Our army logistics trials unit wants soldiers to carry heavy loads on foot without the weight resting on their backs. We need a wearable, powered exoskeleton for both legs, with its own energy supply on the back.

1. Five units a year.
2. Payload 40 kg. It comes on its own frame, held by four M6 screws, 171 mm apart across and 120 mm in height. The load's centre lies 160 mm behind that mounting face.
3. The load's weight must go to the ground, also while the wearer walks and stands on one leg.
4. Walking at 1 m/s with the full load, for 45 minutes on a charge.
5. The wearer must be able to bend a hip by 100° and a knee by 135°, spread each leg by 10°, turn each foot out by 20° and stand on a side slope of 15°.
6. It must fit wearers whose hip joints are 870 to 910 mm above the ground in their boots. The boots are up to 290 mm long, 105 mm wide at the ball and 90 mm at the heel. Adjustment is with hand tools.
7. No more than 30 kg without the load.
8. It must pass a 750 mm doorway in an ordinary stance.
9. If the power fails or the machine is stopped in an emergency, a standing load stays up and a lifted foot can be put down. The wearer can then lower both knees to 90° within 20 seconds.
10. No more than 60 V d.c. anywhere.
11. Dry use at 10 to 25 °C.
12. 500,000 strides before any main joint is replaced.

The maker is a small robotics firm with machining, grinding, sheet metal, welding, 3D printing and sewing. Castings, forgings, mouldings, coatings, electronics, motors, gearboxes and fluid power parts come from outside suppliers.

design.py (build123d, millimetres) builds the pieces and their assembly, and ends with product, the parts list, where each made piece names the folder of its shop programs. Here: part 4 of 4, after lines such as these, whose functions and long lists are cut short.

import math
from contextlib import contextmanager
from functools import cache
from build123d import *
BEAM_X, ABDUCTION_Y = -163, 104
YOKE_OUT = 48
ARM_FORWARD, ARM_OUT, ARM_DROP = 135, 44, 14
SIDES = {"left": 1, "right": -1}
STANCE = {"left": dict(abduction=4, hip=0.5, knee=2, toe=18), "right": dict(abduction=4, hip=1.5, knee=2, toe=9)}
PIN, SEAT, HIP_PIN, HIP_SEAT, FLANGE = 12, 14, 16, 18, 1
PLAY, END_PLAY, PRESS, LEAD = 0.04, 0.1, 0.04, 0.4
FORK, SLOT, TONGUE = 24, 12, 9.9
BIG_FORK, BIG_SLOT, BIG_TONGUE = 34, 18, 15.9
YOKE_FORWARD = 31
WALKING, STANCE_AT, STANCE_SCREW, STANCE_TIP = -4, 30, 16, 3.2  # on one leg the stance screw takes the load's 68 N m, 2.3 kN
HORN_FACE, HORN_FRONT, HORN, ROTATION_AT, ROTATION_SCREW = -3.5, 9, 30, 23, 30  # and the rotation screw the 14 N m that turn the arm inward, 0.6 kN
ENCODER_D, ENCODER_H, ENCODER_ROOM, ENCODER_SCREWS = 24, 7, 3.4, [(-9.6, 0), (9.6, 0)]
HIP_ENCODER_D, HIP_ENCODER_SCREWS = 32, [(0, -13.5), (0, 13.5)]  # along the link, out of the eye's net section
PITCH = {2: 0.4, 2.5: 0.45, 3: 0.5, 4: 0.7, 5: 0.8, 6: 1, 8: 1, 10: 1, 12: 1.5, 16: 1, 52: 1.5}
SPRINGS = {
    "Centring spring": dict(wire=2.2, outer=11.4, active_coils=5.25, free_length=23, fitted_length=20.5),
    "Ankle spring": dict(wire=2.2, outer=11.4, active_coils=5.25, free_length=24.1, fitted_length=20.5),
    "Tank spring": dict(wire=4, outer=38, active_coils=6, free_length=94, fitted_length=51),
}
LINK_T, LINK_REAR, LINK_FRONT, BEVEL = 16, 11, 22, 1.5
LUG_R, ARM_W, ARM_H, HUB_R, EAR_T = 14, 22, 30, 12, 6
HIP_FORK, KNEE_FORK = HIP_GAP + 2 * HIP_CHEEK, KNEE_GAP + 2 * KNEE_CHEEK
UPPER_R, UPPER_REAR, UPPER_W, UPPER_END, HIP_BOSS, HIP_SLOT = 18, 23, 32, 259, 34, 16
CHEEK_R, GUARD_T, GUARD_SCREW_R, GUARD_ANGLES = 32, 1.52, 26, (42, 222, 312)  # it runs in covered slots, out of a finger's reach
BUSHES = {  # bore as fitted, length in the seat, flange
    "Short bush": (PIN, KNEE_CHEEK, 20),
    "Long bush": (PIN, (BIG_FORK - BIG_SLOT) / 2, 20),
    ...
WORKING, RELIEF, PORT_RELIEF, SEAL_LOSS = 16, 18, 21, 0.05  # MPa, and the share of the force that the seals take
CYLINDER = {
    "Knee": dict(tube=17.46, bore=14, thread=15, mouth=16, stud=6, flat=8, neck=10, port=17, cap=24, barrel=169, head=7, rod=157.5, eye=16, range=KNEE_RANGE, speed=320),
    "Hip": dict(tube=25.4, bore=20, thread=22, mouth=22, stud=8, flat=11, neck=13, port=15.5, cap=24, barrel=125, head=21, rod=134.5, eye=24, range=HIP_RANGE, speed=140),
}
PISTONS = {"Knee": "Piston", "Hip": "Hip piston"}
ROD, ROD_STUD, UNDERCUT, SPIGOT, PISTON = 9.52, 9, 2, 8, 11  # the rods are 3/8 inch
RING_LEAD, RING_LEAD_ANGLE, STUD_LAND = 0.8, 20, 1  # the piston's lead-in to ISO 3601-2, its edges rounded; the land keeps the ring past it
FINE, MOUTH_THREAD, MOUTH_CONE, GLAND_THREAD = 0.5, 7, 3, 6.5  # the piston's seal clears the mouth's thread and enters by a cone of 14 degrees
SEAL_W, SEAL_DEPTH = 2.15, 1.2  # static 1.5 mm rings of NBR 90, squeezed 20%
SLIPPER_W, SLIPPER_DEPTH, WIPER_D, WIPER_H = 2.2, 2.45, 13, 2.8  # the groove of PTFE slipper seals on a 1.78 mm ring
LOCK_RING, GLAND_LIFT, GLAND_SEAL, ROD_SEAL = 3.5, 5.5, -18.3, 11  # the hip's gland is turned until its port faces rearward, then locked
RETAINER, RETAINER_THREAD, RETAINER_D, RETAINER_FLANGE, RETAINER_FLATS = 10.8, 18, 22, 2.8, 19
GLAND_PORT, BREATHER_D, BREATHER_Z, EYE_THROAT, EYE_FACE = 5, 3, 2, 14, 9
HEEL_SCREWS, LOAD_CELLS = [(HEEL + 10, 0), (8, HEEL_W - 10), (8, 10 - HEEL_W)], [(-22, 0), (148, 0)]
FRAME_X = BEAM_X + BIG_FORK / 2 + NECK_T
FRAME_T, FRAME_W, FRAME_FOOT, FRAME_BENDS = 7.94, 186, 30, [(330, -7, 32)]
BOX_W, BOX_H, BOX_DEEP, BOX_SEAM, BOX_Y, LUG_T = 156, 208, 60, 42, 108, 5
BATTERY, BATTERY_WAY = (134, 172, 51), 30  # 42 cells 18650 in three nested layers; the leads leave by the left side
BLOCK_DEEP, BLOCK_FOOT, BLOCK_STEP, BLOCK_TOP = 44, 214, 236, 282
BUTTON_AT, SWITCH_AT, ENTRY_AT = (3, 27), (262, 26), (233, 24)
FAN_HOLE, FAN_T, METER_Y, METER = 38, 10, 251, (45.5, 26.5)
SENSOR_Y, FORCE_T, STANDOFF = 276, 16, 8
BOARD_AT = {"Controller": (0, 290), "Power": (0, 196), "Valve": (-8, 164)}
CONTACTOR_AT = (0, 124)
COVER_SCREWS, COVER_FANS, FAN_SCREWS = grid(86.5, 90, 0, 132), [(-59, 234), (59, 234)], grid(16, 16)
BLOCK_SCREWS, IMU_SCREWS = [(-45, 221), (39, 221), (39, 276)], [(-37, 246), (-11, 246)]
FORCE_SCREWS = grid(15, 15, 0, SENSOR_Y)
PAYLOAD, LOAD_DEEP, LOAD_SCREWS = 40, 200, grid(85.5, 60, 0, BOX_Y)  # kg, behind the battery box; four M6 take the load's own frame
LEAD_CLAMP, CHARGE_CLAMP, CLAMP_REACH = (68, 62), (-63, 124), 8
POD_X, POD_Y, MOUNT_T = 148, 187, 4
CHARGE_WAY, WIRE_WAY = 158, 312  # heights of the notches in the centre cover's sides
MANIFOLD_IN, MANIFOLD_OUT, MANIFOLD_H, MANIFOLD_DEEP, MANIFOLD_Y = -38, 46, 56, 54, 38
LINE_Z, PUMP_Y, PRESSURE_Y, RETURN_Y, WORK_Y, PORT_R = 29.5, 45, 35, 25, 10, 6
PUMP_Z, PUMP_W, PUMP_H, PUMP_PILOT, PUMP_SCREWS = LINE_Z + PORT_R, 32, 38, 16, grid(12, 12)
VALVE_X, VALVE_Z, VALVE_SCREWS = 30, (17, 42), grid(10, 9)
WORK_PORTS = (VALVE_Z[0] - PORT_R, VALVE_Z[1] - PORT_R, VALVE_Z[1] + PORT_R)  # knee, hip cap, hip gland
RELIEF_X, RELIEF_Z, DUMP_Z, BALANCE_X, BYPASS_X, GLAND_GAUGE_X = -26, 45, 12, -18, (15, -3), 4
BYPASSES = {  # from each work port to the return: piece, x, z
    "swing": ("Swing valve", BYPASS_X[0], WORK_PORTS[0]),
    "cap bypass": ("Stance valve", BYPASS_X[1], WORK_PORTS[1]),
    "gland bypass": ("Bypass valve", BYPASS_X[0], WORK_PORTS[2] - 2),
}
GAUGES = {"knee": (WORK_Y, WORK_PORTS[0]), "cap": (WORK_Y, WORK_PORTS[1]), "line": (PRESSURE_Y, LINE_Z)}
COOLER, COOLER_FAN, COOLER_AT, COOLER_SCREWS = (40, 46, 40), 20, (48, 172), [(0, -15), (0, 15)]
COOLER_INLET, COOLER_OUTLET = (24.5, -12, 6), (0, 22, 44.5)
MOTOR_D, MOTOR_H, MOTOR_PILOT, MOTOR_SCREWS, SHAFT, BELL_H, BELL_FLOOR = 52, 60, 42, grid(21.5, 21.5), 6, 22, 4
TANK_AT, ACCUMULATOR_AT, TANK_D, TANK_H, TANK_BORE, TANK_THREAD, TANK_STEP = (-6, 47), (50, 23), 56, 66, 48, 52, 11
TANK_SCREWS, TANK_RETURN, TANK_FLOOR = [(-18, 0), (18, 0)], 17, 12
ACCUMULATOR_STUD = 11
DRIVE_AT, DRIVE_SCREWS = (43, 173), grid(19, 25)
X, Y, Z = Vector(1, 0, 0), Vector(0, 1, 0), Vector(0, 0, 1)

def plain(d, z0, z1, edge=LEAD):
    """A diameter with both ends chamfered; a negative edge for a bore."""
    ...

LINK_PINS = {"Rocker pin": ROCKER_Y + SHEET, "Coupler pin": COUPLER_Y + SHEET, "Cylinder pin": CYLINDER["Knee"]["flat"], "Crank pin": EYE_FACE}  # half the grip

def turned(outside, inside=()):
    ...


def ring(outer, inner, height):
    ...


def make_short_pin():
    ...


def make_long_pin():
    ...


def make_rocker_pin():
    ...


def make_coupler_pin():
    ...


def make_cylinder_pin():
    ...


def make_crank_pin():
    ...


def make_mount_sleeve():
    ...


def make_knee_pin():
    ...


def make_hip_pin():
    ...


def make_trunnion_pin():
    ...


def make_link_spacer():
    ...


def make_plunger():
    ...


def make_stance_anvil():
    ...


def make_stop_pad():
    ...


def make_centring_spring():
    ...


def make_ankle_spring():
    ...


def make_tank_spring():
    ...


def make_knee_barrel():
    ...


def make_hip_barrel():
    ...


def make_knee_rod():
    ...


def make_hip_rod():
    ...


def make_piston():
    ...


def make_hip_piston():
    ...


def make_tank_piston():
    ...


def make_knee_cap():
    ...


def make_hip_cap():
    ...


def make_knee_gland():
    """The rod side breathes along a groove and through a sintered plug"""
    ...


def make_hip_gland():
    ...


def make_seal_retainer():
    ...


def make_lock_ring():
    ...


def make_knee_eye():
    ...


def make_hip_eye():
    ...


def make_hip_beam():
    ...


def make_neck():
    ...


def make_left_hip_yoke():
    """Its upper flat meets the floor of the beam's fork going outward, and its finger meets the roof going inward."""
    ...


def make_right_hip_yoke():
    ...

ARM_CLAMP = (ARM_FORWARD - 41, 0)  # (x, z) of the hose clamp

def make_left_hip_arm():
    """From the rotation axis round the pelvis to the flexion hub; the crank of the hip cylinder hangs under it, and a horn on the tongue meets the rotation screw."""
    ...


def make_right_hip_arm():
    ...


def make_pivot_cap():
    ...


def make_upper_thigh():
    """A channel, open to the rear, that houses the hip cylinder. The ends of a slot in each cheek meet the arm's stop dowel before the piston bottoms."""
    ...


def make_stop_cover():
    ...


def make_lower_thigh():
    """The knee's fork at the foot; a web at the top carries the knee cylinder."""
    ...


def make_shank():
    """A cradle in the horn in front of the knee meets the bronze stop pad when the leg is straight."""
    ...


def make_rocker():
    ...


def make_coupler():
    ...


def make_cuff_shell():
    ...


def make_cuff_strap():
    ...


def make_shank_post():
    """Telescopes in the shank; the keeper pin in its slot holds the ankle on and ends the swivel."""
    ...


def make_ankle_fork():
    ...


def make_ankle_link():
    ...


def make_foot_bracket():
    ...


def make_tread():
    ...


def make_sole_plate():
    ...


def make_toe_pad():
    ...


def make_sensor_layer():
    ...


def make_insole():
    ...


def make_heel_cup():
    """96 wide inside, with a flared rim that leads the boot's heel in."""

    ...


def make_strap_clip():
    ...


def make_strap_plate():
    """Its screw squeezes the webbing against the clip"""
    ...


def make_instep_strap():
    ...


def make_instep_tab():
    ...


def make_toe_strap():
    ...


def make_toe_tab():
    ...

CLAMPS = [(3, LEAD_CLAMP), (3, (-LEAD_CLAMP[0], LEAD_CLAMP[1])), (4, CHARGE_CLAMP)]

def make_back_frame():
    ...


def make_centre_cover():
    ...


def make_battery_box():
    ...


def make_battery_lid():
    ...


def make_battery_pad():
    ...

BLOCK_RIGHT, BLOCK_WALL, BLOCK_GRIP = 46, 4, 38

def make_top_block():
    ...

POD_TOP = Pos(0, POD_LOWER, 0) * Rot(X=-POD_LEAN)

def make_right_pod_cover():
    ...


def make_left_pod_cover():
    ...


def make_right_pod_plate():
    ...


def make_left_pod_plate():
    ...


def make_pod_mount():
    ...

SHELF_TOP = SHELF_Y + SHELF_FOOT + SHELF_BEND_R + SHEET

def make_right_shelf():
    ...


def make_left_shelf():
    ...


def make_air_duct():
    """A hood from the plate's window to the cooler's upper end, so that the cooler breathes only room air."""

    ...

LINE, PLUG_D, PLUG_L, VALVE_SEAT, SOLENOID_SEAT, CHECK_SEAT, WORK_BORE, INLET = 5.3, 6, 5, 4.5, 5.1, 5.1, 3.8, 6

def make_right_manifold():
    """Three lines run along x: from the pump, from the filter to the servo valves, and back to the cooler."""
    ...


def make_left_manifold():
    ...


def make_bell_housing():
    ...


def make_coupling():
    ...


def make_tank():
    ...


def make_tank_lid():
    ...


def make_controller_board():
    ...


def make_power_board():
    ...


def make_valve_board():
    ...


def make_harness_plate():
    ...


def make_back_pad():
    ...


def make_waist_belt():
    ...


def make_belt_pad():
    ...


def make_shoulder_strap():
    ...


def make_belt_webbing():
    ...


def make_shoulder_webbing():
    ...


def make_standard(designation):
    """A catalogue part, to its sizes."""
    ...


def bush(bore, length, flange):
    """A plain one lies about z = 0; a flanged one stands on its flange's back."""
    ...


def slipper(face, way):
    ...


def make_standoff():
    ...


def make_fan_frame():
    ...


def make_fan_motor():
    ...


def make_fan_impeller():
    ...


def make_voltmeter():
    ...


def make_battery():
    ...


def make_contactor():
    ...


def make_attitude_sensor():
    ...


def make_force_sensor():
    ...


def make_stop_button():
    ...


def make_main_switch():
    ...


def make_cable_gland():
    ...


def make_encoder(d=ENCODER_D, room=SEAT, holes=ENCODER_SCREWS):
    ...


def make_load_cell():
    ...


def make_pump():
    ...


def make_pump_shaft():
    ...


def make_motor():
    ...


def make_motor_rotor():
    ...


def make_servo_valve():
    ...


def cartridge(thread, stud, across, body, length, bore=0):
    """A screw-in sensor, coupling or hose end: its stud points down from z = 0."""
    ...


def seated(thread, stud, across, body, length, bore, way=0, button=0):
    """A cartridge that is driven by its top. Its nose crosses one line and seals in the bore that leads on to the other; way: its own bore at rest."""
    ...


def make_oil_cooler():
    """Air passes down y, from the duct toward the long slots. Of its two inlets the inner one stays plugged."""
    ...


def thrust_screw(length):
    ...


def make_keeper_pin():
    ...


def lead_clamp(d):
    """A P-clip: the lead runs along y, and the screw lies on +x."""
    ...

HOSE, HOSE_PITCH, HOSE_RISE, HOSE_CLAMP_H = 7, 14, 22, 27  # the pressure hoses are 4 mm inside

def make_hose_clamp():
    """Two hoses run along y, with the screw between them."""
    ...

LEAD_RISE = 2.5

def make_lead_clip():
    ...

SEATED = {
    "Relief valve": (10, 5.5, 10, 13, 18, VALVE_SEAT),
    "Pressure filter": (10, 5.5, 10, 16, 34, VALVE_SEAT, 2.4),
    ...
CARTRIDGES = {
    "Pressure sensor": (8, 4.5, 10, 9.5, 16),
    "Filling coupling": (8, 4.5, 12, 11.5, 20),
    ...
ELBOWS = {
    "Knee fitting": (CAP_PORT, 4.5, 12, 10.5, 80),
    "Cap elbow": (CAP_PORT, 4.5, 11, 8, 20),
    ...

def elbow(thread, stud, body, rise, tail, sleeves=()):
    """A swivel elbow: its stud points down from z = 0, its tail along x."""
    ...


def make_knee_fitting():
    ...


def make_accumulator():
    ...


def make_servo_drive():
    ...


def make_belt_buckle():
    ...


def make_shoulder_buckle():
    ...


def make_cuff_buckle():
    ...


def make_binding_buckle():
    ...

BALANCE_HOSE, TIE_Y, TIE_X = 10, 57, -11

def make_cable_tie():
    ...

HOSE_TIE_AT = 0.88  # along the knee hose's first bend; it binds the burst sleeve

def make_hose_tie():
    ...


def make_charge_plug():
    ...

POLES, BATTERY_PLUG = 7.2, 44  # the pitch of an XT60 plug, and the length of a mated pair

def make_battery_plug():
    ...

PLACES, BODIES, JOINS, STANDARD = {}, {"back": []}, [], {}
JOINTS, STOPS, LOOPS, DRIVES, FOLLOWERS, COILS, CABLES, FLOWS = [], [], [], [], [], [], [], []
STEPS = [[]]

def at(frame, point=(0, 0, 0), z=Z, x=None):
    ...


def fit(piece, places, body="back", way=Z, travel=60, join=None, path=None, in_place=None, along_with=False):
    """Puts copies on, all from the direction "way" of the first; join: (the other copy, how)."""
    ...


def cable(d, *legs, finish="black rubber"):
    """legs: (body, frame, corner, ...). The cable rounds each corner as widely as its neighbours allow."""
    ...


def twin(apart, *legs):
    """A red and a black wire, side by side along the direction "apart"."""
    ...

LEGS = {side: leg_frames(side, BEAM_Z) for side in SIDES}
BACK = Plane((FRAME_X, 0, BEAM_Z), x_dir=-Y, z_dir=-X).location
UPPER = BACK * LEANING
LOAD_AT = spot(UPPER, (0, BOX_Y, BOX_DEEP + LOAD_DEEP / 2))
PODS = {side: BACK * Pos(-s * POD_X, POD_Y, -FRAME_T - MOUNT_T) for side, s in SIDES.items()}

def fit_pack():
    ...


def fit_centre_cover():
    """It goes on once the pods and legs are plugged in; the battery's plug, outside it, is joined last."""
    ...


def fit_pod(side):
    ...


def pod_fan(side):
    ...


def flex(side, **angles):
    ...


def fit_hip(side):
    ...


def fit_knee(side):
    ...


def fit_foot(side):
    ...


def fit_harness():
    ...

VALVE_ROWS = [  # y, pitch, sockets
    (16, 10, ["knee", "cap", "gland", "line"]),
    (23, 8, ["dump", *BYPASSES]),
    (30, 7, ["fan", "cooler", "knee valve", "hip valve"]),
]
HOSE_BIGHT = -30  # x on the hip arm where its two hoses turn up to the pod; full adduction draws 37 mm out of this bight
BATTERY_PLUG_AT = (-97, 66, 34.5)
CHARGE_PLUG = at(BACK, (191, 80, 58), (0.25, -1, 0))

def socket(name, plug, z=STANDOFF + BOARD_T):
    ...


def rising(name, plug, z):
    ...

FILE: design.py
def lay_pack_cables():
    def lead(d, *points, **more):
        cable(d, ("back", BACK, *points), **more)

    x, y, middle = BATTERY_PLUG_AT
    fit("Battery plug", at(UPPER, BATTERY_PLUG_AT, Y, Z), way=X)
    for s in (-1, 1):
        z, way, pole = middle + s * POLES / 2, BOX_Y + BATTERY_WAY, BACK * Pos(0, -s * POLES / 2)
        cable(4, ("back", UPPER, (-BATTERY[0] / 2, way, z), (-BOX_W / 2, way, z), (x, way, z), (x, y + BATTERY_PLUG, z), (x, y + BATTERY_PLUG - 12, z)))
        cable(4, ("back", UPPER, (x, y + 12, z), (x, y, z), (x, 44, z), (-83, 20, z), (-83, -8, z)), ("back", BACK, (-83, 280, z + 2), (-50, 215, z)), ("back", pole, *rising("Power", "battery", z)[::-1]))
        cable(5, ("back", BACK * Pos(s * POLES / 2, 0), *rising("Power", "contactor", 27), (0, CONTACTOR_AT[1] + 14, 27)), finish="red rubber")
    twin(Y, ("back", BACK, *rising("Power", "coil", 24), (14, CONTACTOR_AT[1] + 14, 24)))
    lead(3, *rising("Power", "controller", 28), *rising("Controller", "power", 28)[::-1])
    twin(Y, ("back", BACK, *rising("Power", "meter", 50), (-12, METER_Y - METER[1] / 2, 50)))
    lead(2, (-14, SENSOR_Y - 24, -14), (-14, 218, -14), (-14, 218, 4), (-14, 248, 4), (-14, 248, 22), *rising("Controller", "force", 22)[::-1])
    for side, s in SIDES.items():
        twin(Y, ("back", BACK, *rising("Power", f"{side} fan", 53), (-s * 50, COVER_FANS[0][1] - 20, 53)))
    inner = (BLOCK_RIGHT - 9, *ENTRY_AT)
    cable(4, ("back", UPPER, inner, (BLOCK_RIGHT + 22, *ENTRY_AT), (97, *ENTRY_AT), (97, 180, 22), (97, 50, 22), (97, 36, 22), (84, 10, 24)), ("back", BACK, (84, 315, 26), *rising("Controller", "top block", 26)[::-1]))
    twin(X, ("back", UPPER, (BUTTON_AT[0], BLOCK_TOP - 20, BUTTON_AT[1]), (BUTTON_AT[0], 238, BUTTON_AT[1]), (26, *ENTRY_AT), inner))
    twin(X, ("back", UPPER, (BLOCK_RIGHT - 16, *SWITCH_AT), (20, *SWITCH_AT), (24, *ENTRY_AT), inner))
    cable(1.6, ("back", UPPER, (-24, IMU_SCREWS[0][1], 11), (-24, IMU_SCREWS[0][1], 22), (8, 236, 22), (28, *ENTRY_AT), inner))
    x, y = CHARGE_CLAMP
    cable(4, ("back", BACK, *rising("Power", "charge", 34), (x, 152, 26), (x, y + 14, 3), (x, y + 5, 3), (x, y - 5, 3), (x, y - 14, 3), (x, 84, 26), (x, 56, 26), (20, 56, 26), (70, CHARGE_WAY, 22), (112, CHARGE_WAY, 22)), ("back", CHARGE_PLUG, (0, 0, -40), (0, 0, 0), (0, 0, 20)))
    fit("Charge plug", CHARGE_PLUG, way=X)

    # The balance hose joins both tanks under the hip beam.
    def loop(hand):
        x, z, under = hand * (POD_X + BALANCE_X), LINE_Z - FRAME_T - MOUNT_T, -(BIG_FORK + BALANCE_HOSE) / 2 - 0.2
        return [(x, POD_Y + MANIFOLD_Y - CARTRIDGES["Balance hose end"][4], z), (x, 150, z), (hand * 192, 96, 40), (hand * 180, under, 56), (hand * 84, under, FRAME_X - BEAM_X - TIE_X)]

    lead(BALANCE_HOSE, *loop(1), *loop(-1)[::-1])


def lay_pod_cables(side):
    hand, pod = -SIDES[side], PODS[side]

    def low(*points):
        return ("back", pod, *[(hand * x, y, z) for x, y, z in points])

    def high(*points):
        return ("back", pod * POD_TOP, *[(hand * x, y, z) for x, y, z in points])

    def to_board(plug, z):
        return ("back", pod * POD_TOP * Pos((hand - 1) * BOARD_AT["Valve"][0], 0), *rising("Valve", plug, z)[::-1])

    # Oil returns through the cooler to the tank, which feeds the pump.
    deck, drive_foot, line = MANIFOLD_Y + MANIFOLD_H, DRIVE_AT[1] - 29, MANIFOLD_Y + PUMP_Y
    inlet, outlet = (Vector(*COOLER_AT) + port for port in (COOLER_INLET, COOLER_OUTLET))
    rise, tail = ELBOWS["Return elbow"][3:]
    start = Vector(MANIFOLD_OUT + rise, MANIFOLD_Y + RETURN_Y + tail, VALVE_Z[0])
    cable(7, low(start, start + Y * 12, inlet - Y * 38, inlet - Y * 22, inlet))
    nipple, motor = Vector(TANK_AT[0], SHELF_TOP - CARTRIDGES["Suction nipple"][4], TANK_AT[1]), deck + PUMP_H + BELL_H + MOTOR_H
    cable(7, low(outlet, outlet + Y * 20), high(nipple + (TANK_RETURN, -16, 0), nipple + X * TANK_RETURN))
    rise, tail = ELBOWS["Tank elbow"][3:]
    cable(10, low(*[(0, y, MANIFOLD_DEEP + rise) for y in (line + tail, motor - 6, motor + 13)]), high(nipple - Y * 14, nipple))
    rise, tail = ELBOWS["Hip elbow"][3:]
    end = Vector(ACCUMULATOR_AT[0] - tail, SHELF_TOP - ACCUMULATOR_STUD - rise, ACCUMULATOR_AT[1])
    beside, z = -(MOTOR_D + HOSE) / 2 - 0.5, MANIFOLD_DEEP + rise
    cable(HOSE, low((RELIEF_X, line + tail, z), (RELIEF_X, line + tail + 7, z), (beside, deck + 28, z - 1), (beside, motor - 30, z - 1), (beside, motor - 8, z - 1)), high(end - X * 64, end))

    across = [] if hand > 0 else [(-20, 196, 46), (-52, 206, 46)]
    start = ("back", BACK, *rising("Power", f"{side} drive", 28 if hand > 0 else 46), *across, (hand * 80, 214, 24), (hand * 70, WIRE_WAY + 9, 25))
    cable(5, start, low((-33, WIRE_WAY + 9 - POD_Y, 16), (-33, 196, 16)), high((-33, 20, 12), (-33, 66, 10), (-33, 84, 10), (29, 112, 9), (31, drive_foot, 10)), finish="red rubber")
    cable(3, ("back", BACK, *rising("Controller", f"{side} pod", 21), (hand * 78, WIRE_WAY - 4, 14)), low((-37.3, WIRE_WAY - POD_Y, 6), (-37.3, 156, 8), (-37.3, 176, 18), (-37.3, 196, 18)), high((-37, 20, 19), (-37, socket("Valve", "bus")[1], 26)), to_board("bus", 26))
    cable(5, low((12, motor, 20), (12, motor + 7, 20)), high((12, 46, 10), (69, 46, 10), (69, 100, 7), (55, 132, 6), (55, drive_foot, 6)))
    cable(2, high((DRIVE_AT[0] - 22, socket("Valve", "drive")[1], 20)), to_board("drive", 20))
    twin(Y, ("back", pod_fan(side), (0, hand * 20, -8), (0, hand * 44, -8)), to_board("fan", 44))

    # Each valve and sensor has its own lead and plug; they rise side by side along the outer wall.
    starts = {f"{joint} valve": [(VALVE_X + 6.5, deck + 27, z), (50, deck + 27, z)] for joint, z in zip(("knee", "hip"), VALVE_Z)}
    starts |= {name: [(MANIFOLD_OUT + x, MANIFOLD_Y + y, z) for x in (16, 21)] for name, (y, z) in GAUGES.items()}
    for k, (name, (_, x, z)) in enumerate(BYPASSES.items()):
        y = MANIFOLD_Y - 14 + 3 * k
        starts[name] = [(x, y, z + math.copysign(8.5, 24 - z)), (x, y, 25 if z < 24 else 22), (50, y, 23)]

    starts["gland"] = [(GLAND_GAUGE_X, MANIFOLD_Y + WORK_Y, MANIFOLD_DEEP + z) for z in (16, 25)] + [(22, MANIFOLD_Y + 28, 63), (24, deck + 10, 60), (44, deck + 30, 53)]
    starts["dump"] = [(RELIEF_X + 8.5, deck + 12, DUMP_Z), (-12, deck + 12, DUMP_Z), (10, deck + 30, 3), (44, deck + 30, 3), (54, deck + 30, 20)]
    starts["cooler"] = [(COOLER_AT[0] + 14, y, 30) for y in (COOLER_AT[1] - COOLER[1] / 2 - COOLER_FAN, deck + 24)]
    for column, (y, _, row) in enumerate(VALVE_ROWS):
        for k, name in enumerate(name for name in row[::-hand] if name in starts):
            x, z, turn = 71 + 2.5 * column, 17 + 1.8 * k, BOARD_AT["Valve"][1] + y
            joins = starts[name][-1][1] + (12 if name in GAUGES else 0)
            way = [low(*starts[name], (x, joins, z), (x, 136, z), (x, 200, z)), high((x, 125, z), (x, 150, z + 8), (x, turn, z + 8)), to_board(name, z + 8)]
            if name == "dump" or name in BYPASSES:
                twin((Z + Y * hand).normalized(), *way)
            else:
                cable(1.6, *way)


def lay_leg_cables(side):
    """The pressure hoses run in burst sleeves, on the side away from the wearer."""
    # The knee's hose and each lead that crosses a joint are cut 40 mm longer than they lie here; full flexion takes up 35
    s, f, pod = SIDES[side], LEGS[side], PODS[side]

    def on(link, *points, frame=None):
        return (f"{side} {link}", f[frame or link], *[(x, s * y, z) for x, y, z in points])

    def outlet(k, drop):
        return ("back", pod, *[(-s * VALVE_X, y, WORK_PORTS[k]) for y in (MANIFOLD_Y - 20, -drop)])

    _, _, _, rise, tail = ELBOWS["Knee fitting"]
    cable(HOSE, outlet(0, 62), on("arm", (140, 68, 88), (198, 84, 10)), (f"{side} knee barrel", f["fitting"], (tail + 34, 0, rise), (tail, 0, rise)))
    (_, start, way), (_, end, _) = CABLES[-1]["through"][:2]
    bend = Edge.make_tangent_arc(start, way, end)
    fit("Hose tie", at(Location(), bend @ HOSE_TIE_AT, bend % HOSE_TIE_AT, (bend % HOSE_TIE_AT).cross(Z) * -s), in_place="tied")
    over = ARM_W / 2 + HOSE_RISE
    loops = {  # from the arm's clamp round the hip's axis, long enough for full flexion
        "Cap elbow": (1, [(42, over + 2, ARM_DROP + HOSE_PITCH / 2), (14, over, -44), (-33, 16.5, -58), (-34, 16.5, -96), (-34, 16.5, -150)]),
        "Hip elbow": (-1, [(22, over + 3, ARM_DROP - HOSE_PITCH / 2), (7, over + 3, -36), (-22, over, -42)]),
    }
    for k, (piece, (lane, loop)) in enumerate(loops.items(), 1):
        (rise, tail), z = ELBOWS[piece][3:], ARM_CLAMP[1] + lane * HOSE_PITCH / 2
        bight = HOSE_BIGHT + lane * HOSE_PITCH / 2
        arm = on("arm", *[(x, ARM_OUT + over, z) for x in (bight, 26, ARM_CLAMP[0] - 7, ARM_CLAMP[0] + 5, ARM_CLAMP[0] + 8)])
        cable(HOSE, outlet(k, 24), arm, on("thigh", *loop), (f"{side} hip barrel", f[piece], (tail + 20, 0, rise), (tail, 0, rise)))

    # The sensor lead runs from encoder to encoder down to the sole.
    hand, rim, face, hip_rim, hip_face = -s, ENCODER_D / 2, FORK / 2 + LEAD_RISE, HIP_ENCODER_D / 2, HIP_FORK / 2 + GUARD_T + 1.8
    upper, lower = UPPER_R + LEAD_RISE, LINK_FRONT + LEAD_RISE
    number = list(SIDES).index(side) + 1
    for piece, link, frame, points in (("Upper thigh", "thigh", "thigh", [(UPPER_R, s * 4, -120)]), ("Lower thigh", "thigh", "knee", [(LINK_FRONT, 0, 125)]), ("Shank", "shank", "shank", [(LINK_FRONT, 0, -120), (LINK_FRONT, 0, -190)])):
        fit("Lead clip", [at(f[frame], p, X, Y) for p in points], f"{side} {link}", join=(f"{piece}-{number}", "glue"))
    cap = FRAME_X - BEAM_X + BIG_FORK / 2 + ENCODER_H
    down = [*rising("Controller", f"{side} leg", 20), (hand * 78, 240, 18), (hand * 78, 120, 18), *[(hand * LEAD_CLAMP[0], LEAD_CLAMP[1] + dy, z) for dy, z in ((20, LEAD_RISE), (5, LEAD_RISE), (-5, LEAD_RISE), (-10, LEAD_RISE), (-22, 8), (-41, 10))]]
    cable(3, ("back", BACK, *down), on("yoke", (YOKE_FORWARD, 14, 23), (YOKE_FORWARD, 26, 19.5), (YOKE_FORWARD, YOKE_OUT - rim, 19.5)))
    cable(2, ("back", BACK, (hand * ABDUCTION_Y, 0, cap), (hand * ABDUCTION_Y, 0, cap + 12), (hand * 130, 22, cap + 8)), on("yoke", (-6, YOKE_OUT - 14, 22), (YOKE_FORWARD - 10.4, YOKE_OUT - 6, 19.5)))
    cable(3, on("yoke", (YOKE_FORWARD + 10.4, YOKE_OUT + 6, 19.5)), on("arm", (34, 18, 28), (62, 35, 17), (88, ARM_OUT + 2, 17), (106, ARM_OUT + HIP_FORK / 2 + 1, 24)), on("thigh", (0, hip_face, 36), (0, hip_face, hip_rim)))
    cable(3, on("thigh", (hip_rim, hip_face, 0), (32, hip_face, 0), (30, hip_face, -26), *[(upper, 4, z) for z in (-80, -110, -190, -215)]), on("thigh", (lower, -9, 160), *[(lower, 0, z) for z in (145, 135, 115, 100)], (26, 20, 60), frame="knee"), (f"{side} rocker", f["knee encoder"], (-rim - 14, 0, 2.5), (-rim, 0, 2.5)))
    cable(3, (f"{side} rocker", f["knee encoder"], (0, -s * rim, 2.5), (0, -s * (rim + 10), 2.5)), on("shank", (28, 10, -50), *[(lower, 0, z) for z in (-90, -110, -200, -215)], (21, 14, -250)), on("swivel", (6, face + 4, 50), (0, face, 26), (0, face, rim)))
    cable(2, on("swivel", (0, face, -rim), (0, face, -22)), on("ankle link", (28, 14, -26), (34, -12, -34), frame="ankle"), on("foot", (31, 56, 2), (31, 34, 2), (31, 9, 2), (31, 0, 2), (LOAD_CELLS[0][0] + 12.4, 1, 2), frame="sole"))
    cable(1.6, on("foot", (LOAD_CELLS[0][0] + 12.4, -2, 2), (LOAD_CELLS[1][0] - 12.4, -2, 2), frame="sole"))


def fit_all():
    fit_pack()
    for side in SIDES:
        fit_pod(side)
    for side in SIDES:
        fit_hip(side)
        fit_knee(side)
        fit_foot(side)
    fit_centre_cover()
    fit_harness()
    lay_pack_cables()
    for side in SIDES:
        lay_pod_cables(side)
        lay_leg_cables(side)


def copies(name, part=None):
    part = make_standard(STANDARD[name]) if part is None else part
    return [place * part for place in PLACES[name]]


# ======== Parts list


def thread(male, d, start, end, pitch=None):
    start, end = ([0, 0, z] if isinstance(z, (int, float)) else list(z) for z in (start, end))
    return {"male": male, "d": d, "pitch": pitch or PITCH[d], "from": start, "to": end}


def made(material, finish, *names, **more):
    return {name: {"folder": name.lower().replace(" ", "_"), "material": material, "finish": finish, **more} for name in names}


def bought(name, finish, grams, *threads, **more):
    return {"bought": name, "finish": finish, "grams": grams, **({"threads": list(threads)} if threads else {}), **more}


def stud(name):
    d, length = {**SEATED, **CARTRIDGES, **ELBOWS}[name][:2]
    return thread(True, d, 0, -length)


ANODISED, BLACK, BRIGHT = "black anodised", "#232427 paint", "aluminium"
FAN, PUMP, MOTOR = "fan 40 x 40 x 10, 12 V 1 W", "axial piston micro pump 0.25 mL, 25 MPa, with its port seals", "brushless servo motor 52 mm, 48 V 430 W, with Hall sensors and thermistor"
SOLENOID = f"solenoid cartridge valve M8 x 1, 3.4 mm way, 12 V 2.5 W, with nose and face seals, relieving at {PORT_RELIEF} MPa"
PIECES = {
    **made("aluminium 7075-T6", ANODISED, "Hip beam", "Neck", "Left hip yoke", "Right hip yoke", "Left hip arm", "Right hip arm", "Upper thigh", "Lower thigh", "Shank", "Ankle fork", "Ankle link", "Foot bracket", "Sole plate"),
    **made("aluminium 7075-T6", BRIGHT, "Left manifold", "Right manifold"),
    **made("aluminium 6061-T6", BRIGHT, "Pivot cap", "Bell housing", "Tank", "Tank piston", "Tank lid"),
    **made("aluminium 6061-T6", ANODISED, "Back frame", "Left pod plate", "Right pod plate", "Harness plate"),
    **made("aluminium 6061-T6", "#b9aeac paint", "Top block"),
    **made("aluminium 5052-H32", BRIGHT, "Left shelf", "Right shelf"),
    **made("aluminium 5052-H32", ANODISED, "Stop cover"),
    **made("alloy steel 42CrMo4", "blackened steel", "Short pin", "Long pin", "Knee pin", "Hip pin", "Trunnion pin", *LINK_PINS, "Shank post", "Stance anvil"),
    **made("alloy steel 42CrMo4", "blackened steel", "Rocker", "Coupler", "Coupling", "Knee eye", "Hip eye", "Hip cap", "Hip barrel", "Lock ring"),
    **made("hardened shaft steel", "chrome", "Knee rod", "Hip rod"),
    **made("alloy steel 42CrMo4", "nickel", "Knee cap", "Knee barrel"),
    **made("cast iron", "nickel", "Knee gland"),
    **made("cast iron", "blackened steel", "Hip gland"),
    **made("phosphor bronze", "bronze", "Piston", "Hip piston", "Seal retainer", "Plunger", "Link spacer", "Stop pad"),
    **made("stainless steel 304", "stainless steel", "Strap clip", "Strap plate", "Mount sleeve"),
    **made("spring steel", "blackened steel", *SPRINGS),
    **made("ASA", BLACK, "Centre cover", "Left pod cover", "Right pod cover"),
    **made("ASA", "#ececee plastic", "Battery box", "Battery lid"),
    **made("PA12", "black plastic", "Cuff shell", "Heel cup", "Air duct"),
    **made("rubber", "black rubber", "Tread", "Toe pad", "Insole", "Pod mount"),
    **made("foam", "black foam", "Sensor layer", "Back pad", "Belt pad", "Battery pad"),
    **made("fabric", "black fabric", "Cuff strap", "Instep strap", "Instep tab", "Toe strap", "Toe tab"),
    **made("fabric", "#4f4c3c fabric", "Waist belt", "Belt webbing", "Shoulder strap", "Shoulder webbing"),
    **made("FR4", "green", "Controller board", "Power board", "Valve board"),
    "Standoff": bought("hexagon standoff M3 x 8, female and 3 mm male", "brass", 1, thread(True, 3, 0, -3), thread(False, 3, STANDOFF, 2)),
    "Fan frame": bought(FAN, "black plastic", 7, *(thread(False, 3, (x, y, 0), (x, y, -FAN_T)) for x, y in FAN_SCREWS)),
    "Fan motor": bought(FAN, "#e4e4e4 plastic", 6),
    "Fan impeller": bought(FAN, "black plastic", 3),
    "Voltmeter": bought("snap-in LED panel voltmeter 48 x 29, 5 to 100 V, 0.2 W", "#1c2a78 plastic", 20, material="ABS"),
    "Battery": bought("lithium-ion battery pack 14S3P, 50.4 V 10.5 Ah, 30 A, with protection board and thermistor", "blue plastic", 2350),
    "Contactor": bought("sealed DC contactor 80 V 50 A, coil 12 V 2 W", "black plastic", 110),
    "Attitude sensor": bought("attitude and heading sensor module, 5 V 0.3 W", "red paint", 15),
    "Force sensor": bought("six-axis force and torque sensor 56 x 16, CAN, 12 V 1 W", BRIGHT, 130, *(thread(False, 5, (x, y - SENSOR_Y, 0), (x, y - SENSOR_Y, FORCE_T)) for x, y in FORCE_SCREWS)),
    "Stop button": bought("latching stop button 16 mm, break contact 24 V 5 A", "#303034 plastic", 20, thread(True, 16, 0, -8)),
    "Main switch": bought("latching push switch M12, 60 V 3 A", "black plastic", 8, thread(True, 12, 0, -8)),
    "Cable gland": {"bought": "GLAND M12", "finish": "nickel"},
    "Encoder": bought("magnetic absolute encoder 24 mm, 14 bit, chained BiSS on RS-422, 5 V 0.1 W", "#38383a paint", 7),
    "Hip encoder": bought("magnetic absolute encoder 32 mm, 14 bit, chained BiSS on RS-422, 5 V 0.1 W", "#38383a paint", 11),

    "Load cell": bought("button load cell 25 x 4, 150 kg, with amplifier, 5 V", "stainless steel", 12),
    "Pump": bought(PUMP, "steel", 230),
    "Pump shaft": bought(PUMP, "steel", 30),
    "Motor": bought(MOTOR, "black paint", 470),
    "Motor rotor": bought(MOTOR, "steel", 170),
    "Servo valve": bought("four-way micro servo valve, sprung to a closed, overlapped centre, 28 MPa 4 L/min, coil 12 V 50 mA, with its port seals", "steel", 92),
    "Servo drive": bought("servo drive module 12 to 95 V, 20 A, 40 A peak, CAN, logic on 12 V", "grey paint", 90),
    "Relief valve": bought(f"cartridge relief valve M10 x 1, {RELIEF} MPa, with nose and face seals", "steel", 18, stud("Relief valve")),
    "Bypass valve": bought(f"{SOLENOID}, open without power", "black paint", 30, stud("Bypass valve")),
    "Stance valve": bought(f"{SOLENOID}, open without power, but over 1 MPa holds its shut poppet on the seat", "black paint", 30, stud("Stance valve")),
    "Lowering valve": bought("push-button poppet cartridge valve M8 x 1, sprung shut, 0.15 mm orifice, 28 MPa, with nose and face seals", "blackened steel", 25, stud("Lowering valve")),
    "Swing valve": bought(f"{SOLENOID}, a leak-tight poppet, shut without power, free in reverse", "black paint", 30, stud("Swing valve")),
    "Pressure filter": bought("screw-in pressure filter M10 x 1, 10 micron, 28 MPa, with nose and face seals", "steel", 35, stud("Pressure filter")),
    "Filling coupling": bought("test and filling coupling M8 x 1 with check valve and cap", "zinc steel", 15, stud("Filling coupling")),
    "Oil cooler": bought("plate-fin oil cooler 40 x 40 x 46, 4 W/K, with fan 12 V 3 W", BRIGHT, 120, *(thread(False, 3, (x, y, 0), (x, y, 6)) for x, y in COOLER_SCREWS)),
    "Check valve": bought("insert check valve 5.1 mm, 28 MPa", "stainless steel", 1),
    "Line plug": bought("expander plug 6 mm", "steel", 1),
    "Pressure sensor": bought("pressure and temperature sensor M8 x 1, 35 MPa, ratiometric on 3.3 V", "stainless steel", 10, stud("Pressure sensor")),
    "Hose end": bought("crimped swivel hose end M8 x 1 with face seal, 40 MPa", "blackened steel", 9, stud("Hose end")),
    "Small hose end": bought("crimped swivel hose end M5 with face seal, 40 MPa", "blackened steel", 8, stud("Small hose end")),
    "Balance hose end": bought("self-sealing quick coupling M10 x 1 with face seal and swivel hose end", "blackened steel", 20, stud("Balance hose end")),
    "Suction nipple": bought("swivel hose end M10 x 1 with face seal", BRIGHT, 7, stud("Suction nipple")),
    "Return nipple": bought("swivel hose end M8 x 1 with face seal", BRIGHT, 5, stud("Return nipple")),
    "Return elbow": bought("swivel elbow hose end M8 x 1 with face seal", "steel", 18, stud("Return elbow")),
    "Knee fitting": bought("swivel elbow M8 x 1 with face seal, union and crimped hose end, yellow zinc, 40 MPa", "#cfc89a paint", 60, stud("Knee fitting")),
    "Hip elbow": bought("swivel elbow hose end M5 with face seal, 40 MPa", "blackened steel", 12, stud("Hip elbow")),
    "Cap elbow": bought("swivel elbow hose end M8 x 1 with face seal, 40 MPa", "blackened steel", 18, stud("Cap elbow")),
    "Tank elbow": bought("swivel elbow hose end M10 x 1 with face seal", "steel", 30, stud("Tank elbow")),
    "Accumulator": bought("piston accumulator 20 mL, 25 MPa", "steel", 240, thread(True, 10, 0, -ACCUMULATOR_STUD), thread(False, 5, -ACCUMULATOR_STUD, -4)),
    **{name: bought(f"PTFE-lined steel bush ISO 3547 {bore} x {bore + 2} x {length:g}" + ", flanged" * bool(flange), "steel", round(0.025 * (bore + 1) * (length + flange / 5), 1)) for name, (bore, length, flange) in BUSHES.items()},
    **{f"{PISTONS[joint]} seal": bought(f"PTFE piston glide ring on an NBR ring, {size['bore']} x {size['bore'] - 2 * SLIPPER_DEPTH:g} x {SLIPPER_W}, 40 MPa", "black rubber", 0.5, material="rubber NBR") for joint, size in CYLINDER.items()},
    "Rod seal": bought("PTFE rod seal on an NBR ring, inch series, rod 3/8, for a split groove, 40 MPa", "black rubber", 0.4, material="rubber NBR"),
    "Wiper": bought("metal-cased wiper for a 3/8 inch rod, 13 x 2.8", "black rubber", 0.6),
    "Breather": bought("sintered bronze vent plug 3 x 2", "bronze", 0.1),
    "Hose clamp": bought("stand-off twin hose clamp 7 mm", "black plastic", 6, material="PA6"),
    "Belt buckle": bought("side-release buckle 50 mm, adjustable at both ends", "black plastic", 30),
    "Shoulder buckle": bought("adjustable quick-release buckle 25 mm", "black plastic", 12),
    "Cuff buckle": bought("cam buckle 40 mm", "black plastic", 9),
    "Binding buckle": bought("cam buckle 25 mm", "black plastic", 8),
    "Cable tie": bought("cable tie 4.8 x 200", "white plastic", 1, material="PA6", flexible=True),
    "Hose tie": bought("cable tie 3.6 x 100", "white plastic", 0.3, material="PA6", flexible=True),
    **{name: bought(f"ball-ended thrust screw M6 x {length}, flat-faced ball, with a locking patch", "blackened steel", round(0.18 * length), thread(True, 6, 0, -length)) for name, length in (("Stance screw", STANCE_SCREW), ("Rotation screw", ROTATION_SCREW))},
    "Keeper pin": bought("coiled spring pin ISO 8748 4 x 24", "blackened steel", 1.4, material="spring steel"),
    **{f"Lead clamp {d}": bought(f"nylon P-clip {d} mm", "black plastic", 0.5, material="PA6") for d, _ in CLAMPS},
    "Lead clip": bought("self-adhesive cable clip 3 mm", "black plastic", 0.3, material="PA6"),
    "Battery plug": bought("in-line plug and socket XT60, 30 A", "black plastic", 14),
    "Charge plug": bought("in-line charging socket, 2 shrouded poles, 60 V 9 A", "#e8e4d4 plastic", 8),
}
PIECES["Link bush"] = bought("flanged self-lubricating polymer bush 8 x 10 x 4, 80 MPa", "black plastic", 0.3, material="PA6-GF30")
PIECES["Lock ring"]["threads"] = [thread(False, CYLINDER["Hip"]["mouth"], 0, LOCK_RING, FINE)]
PIECES["Seal retainer"]["threads"] = [thread(True, RETAINER_THREAD, 0, RETAINER - RETAINER_FLANGE - SEAL_W, FINE)]

PIECES["Tank"]["threads"] = [thread(False, TANK_THREAD, TANK_H, TANK_H - TANK_STEP + 3)]
PIECES["Tank lid"]["threads"] = [thread(True, TANK_THREAD, 1 - TANK_STEP, -3)]
for joint, size in CYLINDER.items():
    PIECES[PISTONS[joint]]["threads"] = [thread(False, size["stud"], 0, PISTON - STUD_LAND - UNDERCUT - LEAD)]
    PIECES[f"{joint} cap"]["threads"] = [thread(True, size["thread"], size["cap"] + SEAL_W, size["cap"] + SPIGOT, FINE)]
    PIECES[f"{joint} gland"]["threads"] = [thread(True, size["mouth"], -SEAL_W, -GLAND_THREAD - GLAND_LIFT * (joint == "Hip"), FINE)]
    PIECES[f"{joint} barrel"]["threads"] = [thread(False, size["thread"], SEAL_W, SPIGOT + 1, FINE), thread(False, size["mouth"], size["barrel"], size["barrel"] - MOUTH_THREAD, FINE)]
    PIECES[f"{joint} rod"]["threads"] = [thread(True, size["stud"], end + s * UNDERCUT, end + s * ROD_STUD) for end, s in ((-STUD_LAND, -1), (size["rod"], 1))]
    PIECES[f"{joint} eye"]["threads"] = [thread(False, size["stud"], -size["eye"], 10 - size["eye"])]
PIECES["Hip gland"]["threads"].append(thread(False, RETAINER_THREAD, CYLINDER["Hip"]["head"], ROD_SEAL + SLIPPER_W + SEAL_W, FINE))


def leg(side, hip, knee, ankle=0, out=0):
    """out: how far the free leg swings outward; the hip's rotation stays centred by its plunger."""
    passive = {"ankle": ankle, "abduction": out, "rotation": 0, "ankle rotation": -2 * out, "ankle roll": -SIDES[side] * out}
    return flex(side, hip=hip, knee=knee) | {f"{side} {joint}": angle for joint, angle in passive.items()}


def stride(lead, trail, hip, knee):
    """One step: the leading leg lifts so far, then reaches and lands while the other pushes off."""
    return [
        {"move": leg(lead, hip, knee, -18, 4) | leg(trail, STANCE[trail]["hip"], STANCE[trail]["knee"]), "seconds": 1.3},
        {"move": leg(lead, 27, 10, 6) | leg(trail, -7, 20, -22), "seconds": 1.3},
    ]


if __name__ == "__main__":
    fit_all()
    assembly = Compound(children=[
        *copies("Neck", make_neck()),  # Neck
        *copies("Hip beam", make_hip_beam()),  # Hip beam
        *copies("Back frame", make_back_frame()),  # Back frame
        *copies("Controller board", make_controller_board()),  # Controller board
        *copies("Power board", make_power_board()),  # Power board
        *copies("Centre cover", make_centre_cover()),  # Centre cover
        *copies("Battery box", make_battery_box()),  # Battery box
        *copies("Battery pad", make_battery_pad()),  # Battery pad
        *copies("Battery lid", make_battery_lid()),  # Battery lid
        *copies("Top block", make_top_block()),  # Top block
        *copies("Left pod plate", make_left_pod_plate()),  # Left pod plate
        *copies("Pod mount", make_pod_mount()),  # Pod mount
        *copies("Air duct", make_air_duct()),  # Air duct
        *copies("Left manifold", make_left_manifold()),  # Left manifold
        *copies("Bell housing", make_bell_housing()),  # Bell housing
        *copies("Coupling", make_coupling()),  # Coupling
        *copies("Left shelf", make_left_shelf()),  # Left shelf
        *copies("Tank", make_tank()),  # Tank
        *copies("Tank piston", make_tank_piston()),  # Tank piston
        *copies("Tank spring", make_tank_spring()),  # Tank spring
        *copies("Tank lid", make_tank_lid()),  # Tank lid
        *copies("Servo drive", make_servo_drive()),  # Servo drive
        *copies("Valve board", make_valve_board()),  # Valve board
        *copies("Left pod cover", make_left_pod_cover()),  # Left pod cover
        *copies("Right pod plate", make_right_pod_plate()),  # Right pod plate
        *copies("Right manifold", make_right_manifold()),  # Right manifold
        *copies("Right shelf", make_right_shelf()),  # Right shelf
        *copies("Right pod cover", make_right_pod_cover()),  # Right pod cover
        *copies("Left hip yoke", make_left_hip_yoke()),  # Left hip yoke
        *copies("Right hip yoke", make_right_hip_yoke()),  # Right hip yoke
        *copies("Long pin", make_long_pin()),  # Long pin
        *copies("Pivot cap", make_pivot_cap()),  # Pivot cap
        *copies("Stance anvil", make_stance_anvil()),  # Stance anvil
        *copies("Centring spring", make_centring_spring()),  # Centring spring
        *copies("Plunger", make_plunger()),  # Plunger

        *copies("Left hip arm", make_left_hip_arm()),  # Left hip arm
        *copies("Upper thigh", make_upper_thigh()),  # Upper thigh
        *copies("Stop cover", make_stop_cover()),  # Stop cover
        *copies("Short pin", make_short_pin()),  # Short pin
        *copies("Hip pin", make_hip_pin()),  # Hip pin
        *copies("Knee pin", make_knee_pin()),  # Knee pin
        *copies("Trunnion pin", make_trunnion_pin()),  # Trunnion pin
        *copies("Hip barrel", make_hip_barrel()),  # Hip barrel
        *copies("Hip cap", make_hip_cap()),  # Hip cap
        *copies("Hip rod", make_hip_rod()),  # Hip rod
        *copies("Piston", make_piston()),  # Piston
        *copies("Hip piston", make_hip_piston()),  # Hip piston

        *copies("Hip gland", make_hip_gland()),  # Hip gland
        *copies("Seal retainer", make_seal_retainer()),  # Seal retainer
        *copies("Lock ring", make_lock_ring()),  # Lock ring
        *copies("Hip eye", make_hip_eye()),  # Hip eye
        *copies("Lower thigh", make_lower_thigh()),  # Lower thigh
        *copies("Shank", make_shank()),  # Shank
        *copies("Shank post", make_shank_post()),  # Shank post
        *copies("Knee barrel", make_knee_barrel()),  # Knee barrel
        *copies("Knee cap", make_knee_cap()),  # Knee cap
        *copies("Knee rod", make_knee_rod()),  # Knee rod
        *copies("Knee gland", make_knee_gland()),  # Knee gland
        *copies("Knee eye", make_knee_eye()),  # Knee eye
        *copies("Stop pad", make_stop_pad()),  # Stop pad
        *copies("Coupler", make_coupler()),  # Coupler
        *copies("Link spacer", make_link_spacer()),  # Link spacer
        *copies("Rocker", make_rocker()),  # Rocker
        *copies("Coupler pin", make_coupler_pin()),  # Coupler pin
        *copies("Cylinder pin", make_cylinder_pin()),  # Cylinder pin
        *copies("Crank pin", make_crank_pin()),  # Crank pin
        *copies("Mount sleeve", make_mount_sleeve()),  # Mount sleeve
        *copies("Rocker pin", make_rocker_pin()),  # Rocker pin
        *copies("Cuff shell", make_cuff_shell()),  # Cuff shell
        *copies("Cuff strap", make_cuff_strap()),  # Cuff strap
        *copies("Ankle fork", make_ankle_fork()),  # Ankle fork
        *copies("Ankle link", make_ankle_link()),  # Ankle link
        *copies("Ankle spring", make_ankle_spring()),  # Ankle spring
        *copies("Sole plate", make_sole_plate()),  # Sole plate
        *copies("Tread", make_tread()),  # Tread
        *copies("Toe pad", make_toe_pad()),  # Toe pad
        *copies("Foot bracket", make_foot_bracket()),  # Foot bracket
        *copies("Sensor layer", make_sensor_layer()),  # Sensor layer
        *copies("Insole", make_insole()),  # Insole
        *copies("Heel cup", make_heel_cup()),  # Heel cup
        *copies("Strap clip", make_strap_clip()),  # Strap clip
        *copies("Strap plate", make_strap_plate()),  # Strap plate
        *copies("Instep tab", make_instep_tab()),  # Instep tab
        *copies("Toe tab", make_toe_tab()),  # Toe tab
        *copies("Instep strap", make_instep_strap()),  # Instep strap
        *copies("Toe strap", make_toe_strap()),  # Toe strap
        *copies("Right hip arm", make_right_hip_arm()),  # Right hip arm
        *copies("Harness plate", make_harness_plate()),  # Harness plate
        *copies("Back pad", make_back_pad()),  # Back pad
        *copies("Waist belt", make_waist_belt()),  # Waist belt
        *copies("Belt pad", make_belt_pad()),  # Belt pad
        *copies("Shoulder strap", make_shoulder_strap()),  # Shoulder strap
        *copies("Belt webbing", make_belt_webbing()),  # Belt webbing
        *copies("Shoulder webbing", make_shoulder_webbing()),  # Shoulder webbing
        *copies("Short bush", bush(*BUSHES["Short bush"])),  # Short bush
        *copies("Long bush", bush(*BUSHES["Long bush"])),  # Long bush
        *copies("Swivel bush", bush(*BUSHES["Swivel bush"])),  # Swivel bush
        *copies("Hip bush", bush(*BUSHES["Hip bush"])),  # Hip bush
        *copies("Link bush", bush(*BUSHES["Link bush"])),  # Link bush
        *copies("Eye bush", bush(*BUSHES["Eye bush"])),  # Eye bush
        *copies("Ear bush", bush(*BUSHES["Ear bush"])),  # Ear bush
        *copies("Crank bush", bush(*BUSHES["Crank bush"])),  # Crank bush
        *copies("Piston seal", slipper(CYLINDER["Knee"]["bore"], -1)),  # Piston seal
        *copies("Hip piston seal", slipper(CYLINDER["Hip"]["bore"], -1)),  # Hip piston seal
        *copies("Rod seal", slipper(ROD - PLAY, 1)),  # Rod seal
        *copies("Wiper", ring(WIPER_D + PRESS, ROD, WIPER_H)),  # Wiper
        *copies("Breather", turned(plain(BREATHER_D - PLAY, -2, 0, 0.2))),  # Breather
        *copies("Force sensor", make_force_sensor()),  # Force sensor
        *copies("Standoff", make_standoff()),  # Standoff
        *copies("Contactor", make_contactor()),  # Contactor
        *copies("Fan frame", make_fan_frame()),  # Fan frame
        *copies("Fan motor", make_fan_motor()),  # Fan motor
        *copies("Fan impeller", make_fan_impeller()),  # Fan impeller
        *copies("Voltmeter", make_voltmeter()),  # Voltmeter
        *copies("Battery", make_battery()),  # Battery
        *copies("Attitude sensor", make_attitude_sensor()),  # Attitude sensor
        *copies("Stop button", make_stop_button()),  # Stop button
        *copies("Main switch", make_main_switch()),  # Main switch
        *copies("Cable gland", make_cable_gland()),  # Cable gland
        *copies("Line plug", turned(plain(PLUG_D + 2 * PRESS, -PLUG_L, 0, 0.2))),  # Line plug
        *copies("Check valve", turned(plain(5.1 + 2 * PRESS, -9, 0), [(2.5, -9), (2.5, 0)])),  # Check valve
        *copies("Relief valve", seated(*SEATED["Relief valve"])),  # Relief valve
        *copies("Pressure filter", seated(*SEATED["Pressure filter"])),  # Pressure filter

        *copies("Hose end", cartridge(*CARTRIDGES["Hose end"])),  # Hose end
        *copies("Small hose end", cartridge(*CARTRIDGES["Small hose end"])),  # Small hose end
        *copies("Balance hose end", cartridge(*CARTRIDGES["Balance hose end"])),  # Balance hose end
        *copies("Tank elbow", elbow(*ELBOWS["Tank elbow"])),  # Tank elbow
        *copies("Pressure sensor", cartridge(*CARTRIDGES["Pressure sensor"])),  # Pressure sensor
        *copies("Bypass valve", seated(*SEATED["Bypass valve"])),  # Bypass valve
        *copies("Stance valve", seated(*SEATED["Stance valve"])),  # Stance valve
        *copies("Lowering valve", seated(*SEATED["Lowering valve"])),  # Lowering valve
        *copies("Swing valve", seated(*SEATED["Swing valve"])),  # Swing valve

        *copies("Servo valve", make_servo_valve()),  # Servo valve
        *copies("Pump", make_pump()),  # Pump
        *copies("Pump shaft", make_pump_shaft()),  # Pump shaft
        *copies("Motor", make_motor()),  # Motor
        *copies("Motor rotor", make_motor_rotor()),  # Motor rotor
        *copies("Filling coupling", cartridge(*CARTRIDGES["Filling coupling"])),  # Filling coupling
        *copies("Suction nipple", cartridge(*CARTRIDGES["Suction nipple"])),  # Suction nipple
        *copies("Return nipple", cartridge(*CARTRIDGES["Return nipple"])),  # Return nipple
        *copies("Return elbow", elbow(*ELBOWS["Return elbow"])),  # Return elbow
        *copies("Oil cooler", make_oil_cooler()),  # Oil cooler

        *copies("Accumulator", make_accumulator()),  # Accumulator
        *copies("Encoder", make_encoder()),  # Encoder
        *copies("Hip encoder", make_encoder(HIP_ENCODER_D, HIP_SEAT, HIP_ENCODER_SCREWS)),  # Hip encoder
        *copies("Hose clamp", make_hose_clamp()),  # Hose clamp
        *copies("Hip elbow", elbow(*ELBOWS["Hip elbow"])),  # Hip elbow
        *copies("Cap elbow", elbow(*ELBOWS["Cap elbow"])),  # Cap elbow
        *copies("Knee fitting", make_knee_fitting()),  # Knee fitting
        *copies("Cuff buckle", make_cuff_buckle()),  # Cuff buckle
        *copies("Load cell", make_load_cell()),  # Load cell
        *copies("Binding buckle", make_binding_buckle()),  # Binding buckle
        *copies("Belt buckle", make_belt_buckle()),  # Belt buckle
        *copies("Shoulder buckle", make_shoulder_buckle()),  # Shoulder buckle
        *copies("Cable tie", make_cable_tie()),  # Cable tie
        *copies("Hose tie", make_hose_tie()),  # Hose tie
        *copies("Charge plug", make_charge_plug()),  # Charge plug
        *copies("Battery plug", make_battery_plug()),  # Battery plug
        *copies("Stance screw", thrust_screw(STANCE_SCREW)),  # Stance screw
        *copies("Rotation screw", thrust_screw(ROTATION_SCREW)),  # Rotation screw
        *copies("Keeper pin", make_keeper_pin()),  # Keeper pin
        *copies("Lead clamp 3", lead_clamp(3)),  # Lead clamp 3
        *copies("Lead clamp 4", lead_clamp(4)),  # Lead clamp 4
        *copies("Lead clip", make_lead_clip()),  # Lead clip
        *copies("Button screw M3x10"),  # Button screw M3x10
        *copies("Button screw M3x6"),  # Button screw M3x6
        *copies("Button screw M4x10"),  # Button screw M4x10
        *copies("Button screw M4x8"),  # Button screw M4x8
        *copies("Button screw M5x20"),  # Button screw M5x20
        *copies("Button screw M5x12"),  # Button screw M5x12
        *copies("Button screw M5x14"),  # Button screw M5x14
        *copies("Button screw M5x25"),  # Button screw M5x25
        *copies("Button screw M5x8"),  # Button screw M5x8
        *copies("Button screw M6x25"),  # Button screw M6x25

        *copies("Cap screw M2.5x16"),  # Cap screw M2.5x16
        *copies("Cap screw M2x8"),  # Cap screw M2x8
        *copies("Cap screw M3x12"),  # Cap screw M3x12
        *copies("Cap screw M3x14"),  # Cap screw M3x14
        *copies("Cap screw M3x25"),  # Cap screw M3x25
        *copies("Cap screw M3x50"),  # Cap screw M3x50
        *copies("Cap screw M4x45"),  # Cap screw M4x45
        *copies("Cap screw M4x20"),  # Cap screw M4x20
        *copies("Cap screw M4x35"),  # Cap screw M4x35
        *copies("Cap screw M5x14"),  # Cap screw M5x14
        *copies("Cap screw M6x20"),  # Cap screw M6x20
        *copies("Cap screw M6x40"),  # Cap screw M6x40
        *copies("Clip 6"),  # Clip 6
        *copies("Countersunk screw M3x10"),  # Countersunk screw M3x10
        *copies("Countersunk screw M4x10"),  # Countersunk screw M4x10
        *copies("Dowel 8x18"),  # Dowel 8x18
        *copies("Dowel 10x40"),  # Dowel 10x40

        *copies("Insert M3x6"),  # Insert M3x6
        *copies("Magnet 6x2"),  # Magnet 6x2
        *copies("Seal 4.5x1"),  # Seal 4.5x1
        *copies("Seal 6.5x1"),  # Seal 6.5x1

        *copies("Seal 12.5x1.5"),  # Seal 12.5x1.5
        *copies("Seal 17.5x1.5"),  # Seal 17.5x1.5
        *copies("Seal 19.5x1.5"),  # Seal 19.5x1.5
        *copies("Seal 44x2"),  # Seal 44x2

        *copies("Set screw M3x4"),  # Set screw M3x4
        *copies("Set screw M4x5"),  # Set screw M4x5
        *copies("Set screw M5x8"),  # Set screw M5x8
        *copies("Thin nut M10x1"),  # Thin nut M10x1
        *copies("Washer M4"),  # Washer M4
        *copies("Washer M8"),  # Washer M8
    ])

    product = {
        "name": "Hydraulic load-carrying exoskeleton",
        "yearly": 5,
        "pieces": {**PIECES, **{name: {"bought": size, **({"finish": "blackened steel"} if "screw" in name else {})} for name, size in STANDARD.items()}},
        "bodies": BODIES,
        "joins": JOINS,
        "joints": JOINTS,
        "stops": STOPS,
        "loops": LOOPS,
        "followers": FOLLOWERS,
        "springs": COILS,
        "drives": DRIVES,
        "tools": [{"on": "Back frame-1", "at": LOAD_AT, "payload_kg": PAYLOAD}],
        "balances": True,  # it walks; its wearer keeps the balance
        # 50 V (58.8 full), 25 A: battery, its plug, fuse on the power board, contactor, one lead to each servo drive (limited to 12 A), motor lead.
        # 12 V for logic, 1.6 A of 3: first converter on the power board; fans, buzzer, force sensor, and by each pod's bus lead its valve board, cooler and drive.
        # 12 V for coils, 2.1 A of 3: second converter, then the stop button; contactor, precharge relay, and by each bus lead four solenoids and two servo valves.
        # 5 V, 0.5 A and 3.3 V, 0.3 A: regulators on the controller; encoders and load cells by the leg leads, attitude sensor by the top lead.
        # Each valve board makes its own 3.3 V for four pressure sensors, and reads the oil's temperature from the one in the pressure line.
        # The main switch starts both converters; the controller closes the contactor once the bus is charged.
        # The stop button, a flat battery or a blown fuse takes the power off every coil, with no program in between: the pumps stop,
        # the accumulators are dumped, and the legs go on carrying. Each knee straightens freely, but its swing valve holds it against bending;
        # the load keeps a standing hip's stance valve shut, while a swinging hip stays free, so that the foot can be put down.
        # The button under each pod then lowers that knee, to 90 degrees in 8 s. The buzzer warns of a low battery and sounds at a stop.
        "cables": CABLES,
        "order": STEPS[0],
        "show": stride("right", "left", 42, 70) + stride("left", "right", 82, 110),
        "spec": {
            "grams": 25000,
            "volts": 50.4,
            "flows": FLOWS,
            "loads": [{"on": "Back frame-1", "newtons": 10 * PAYLOAD, "way": [0, 0, -1], "at": LOAD_AT}, *({"in": f"{joint} barrel-1", "bar": 210} for joint in CYLINDER)],
        },
    }
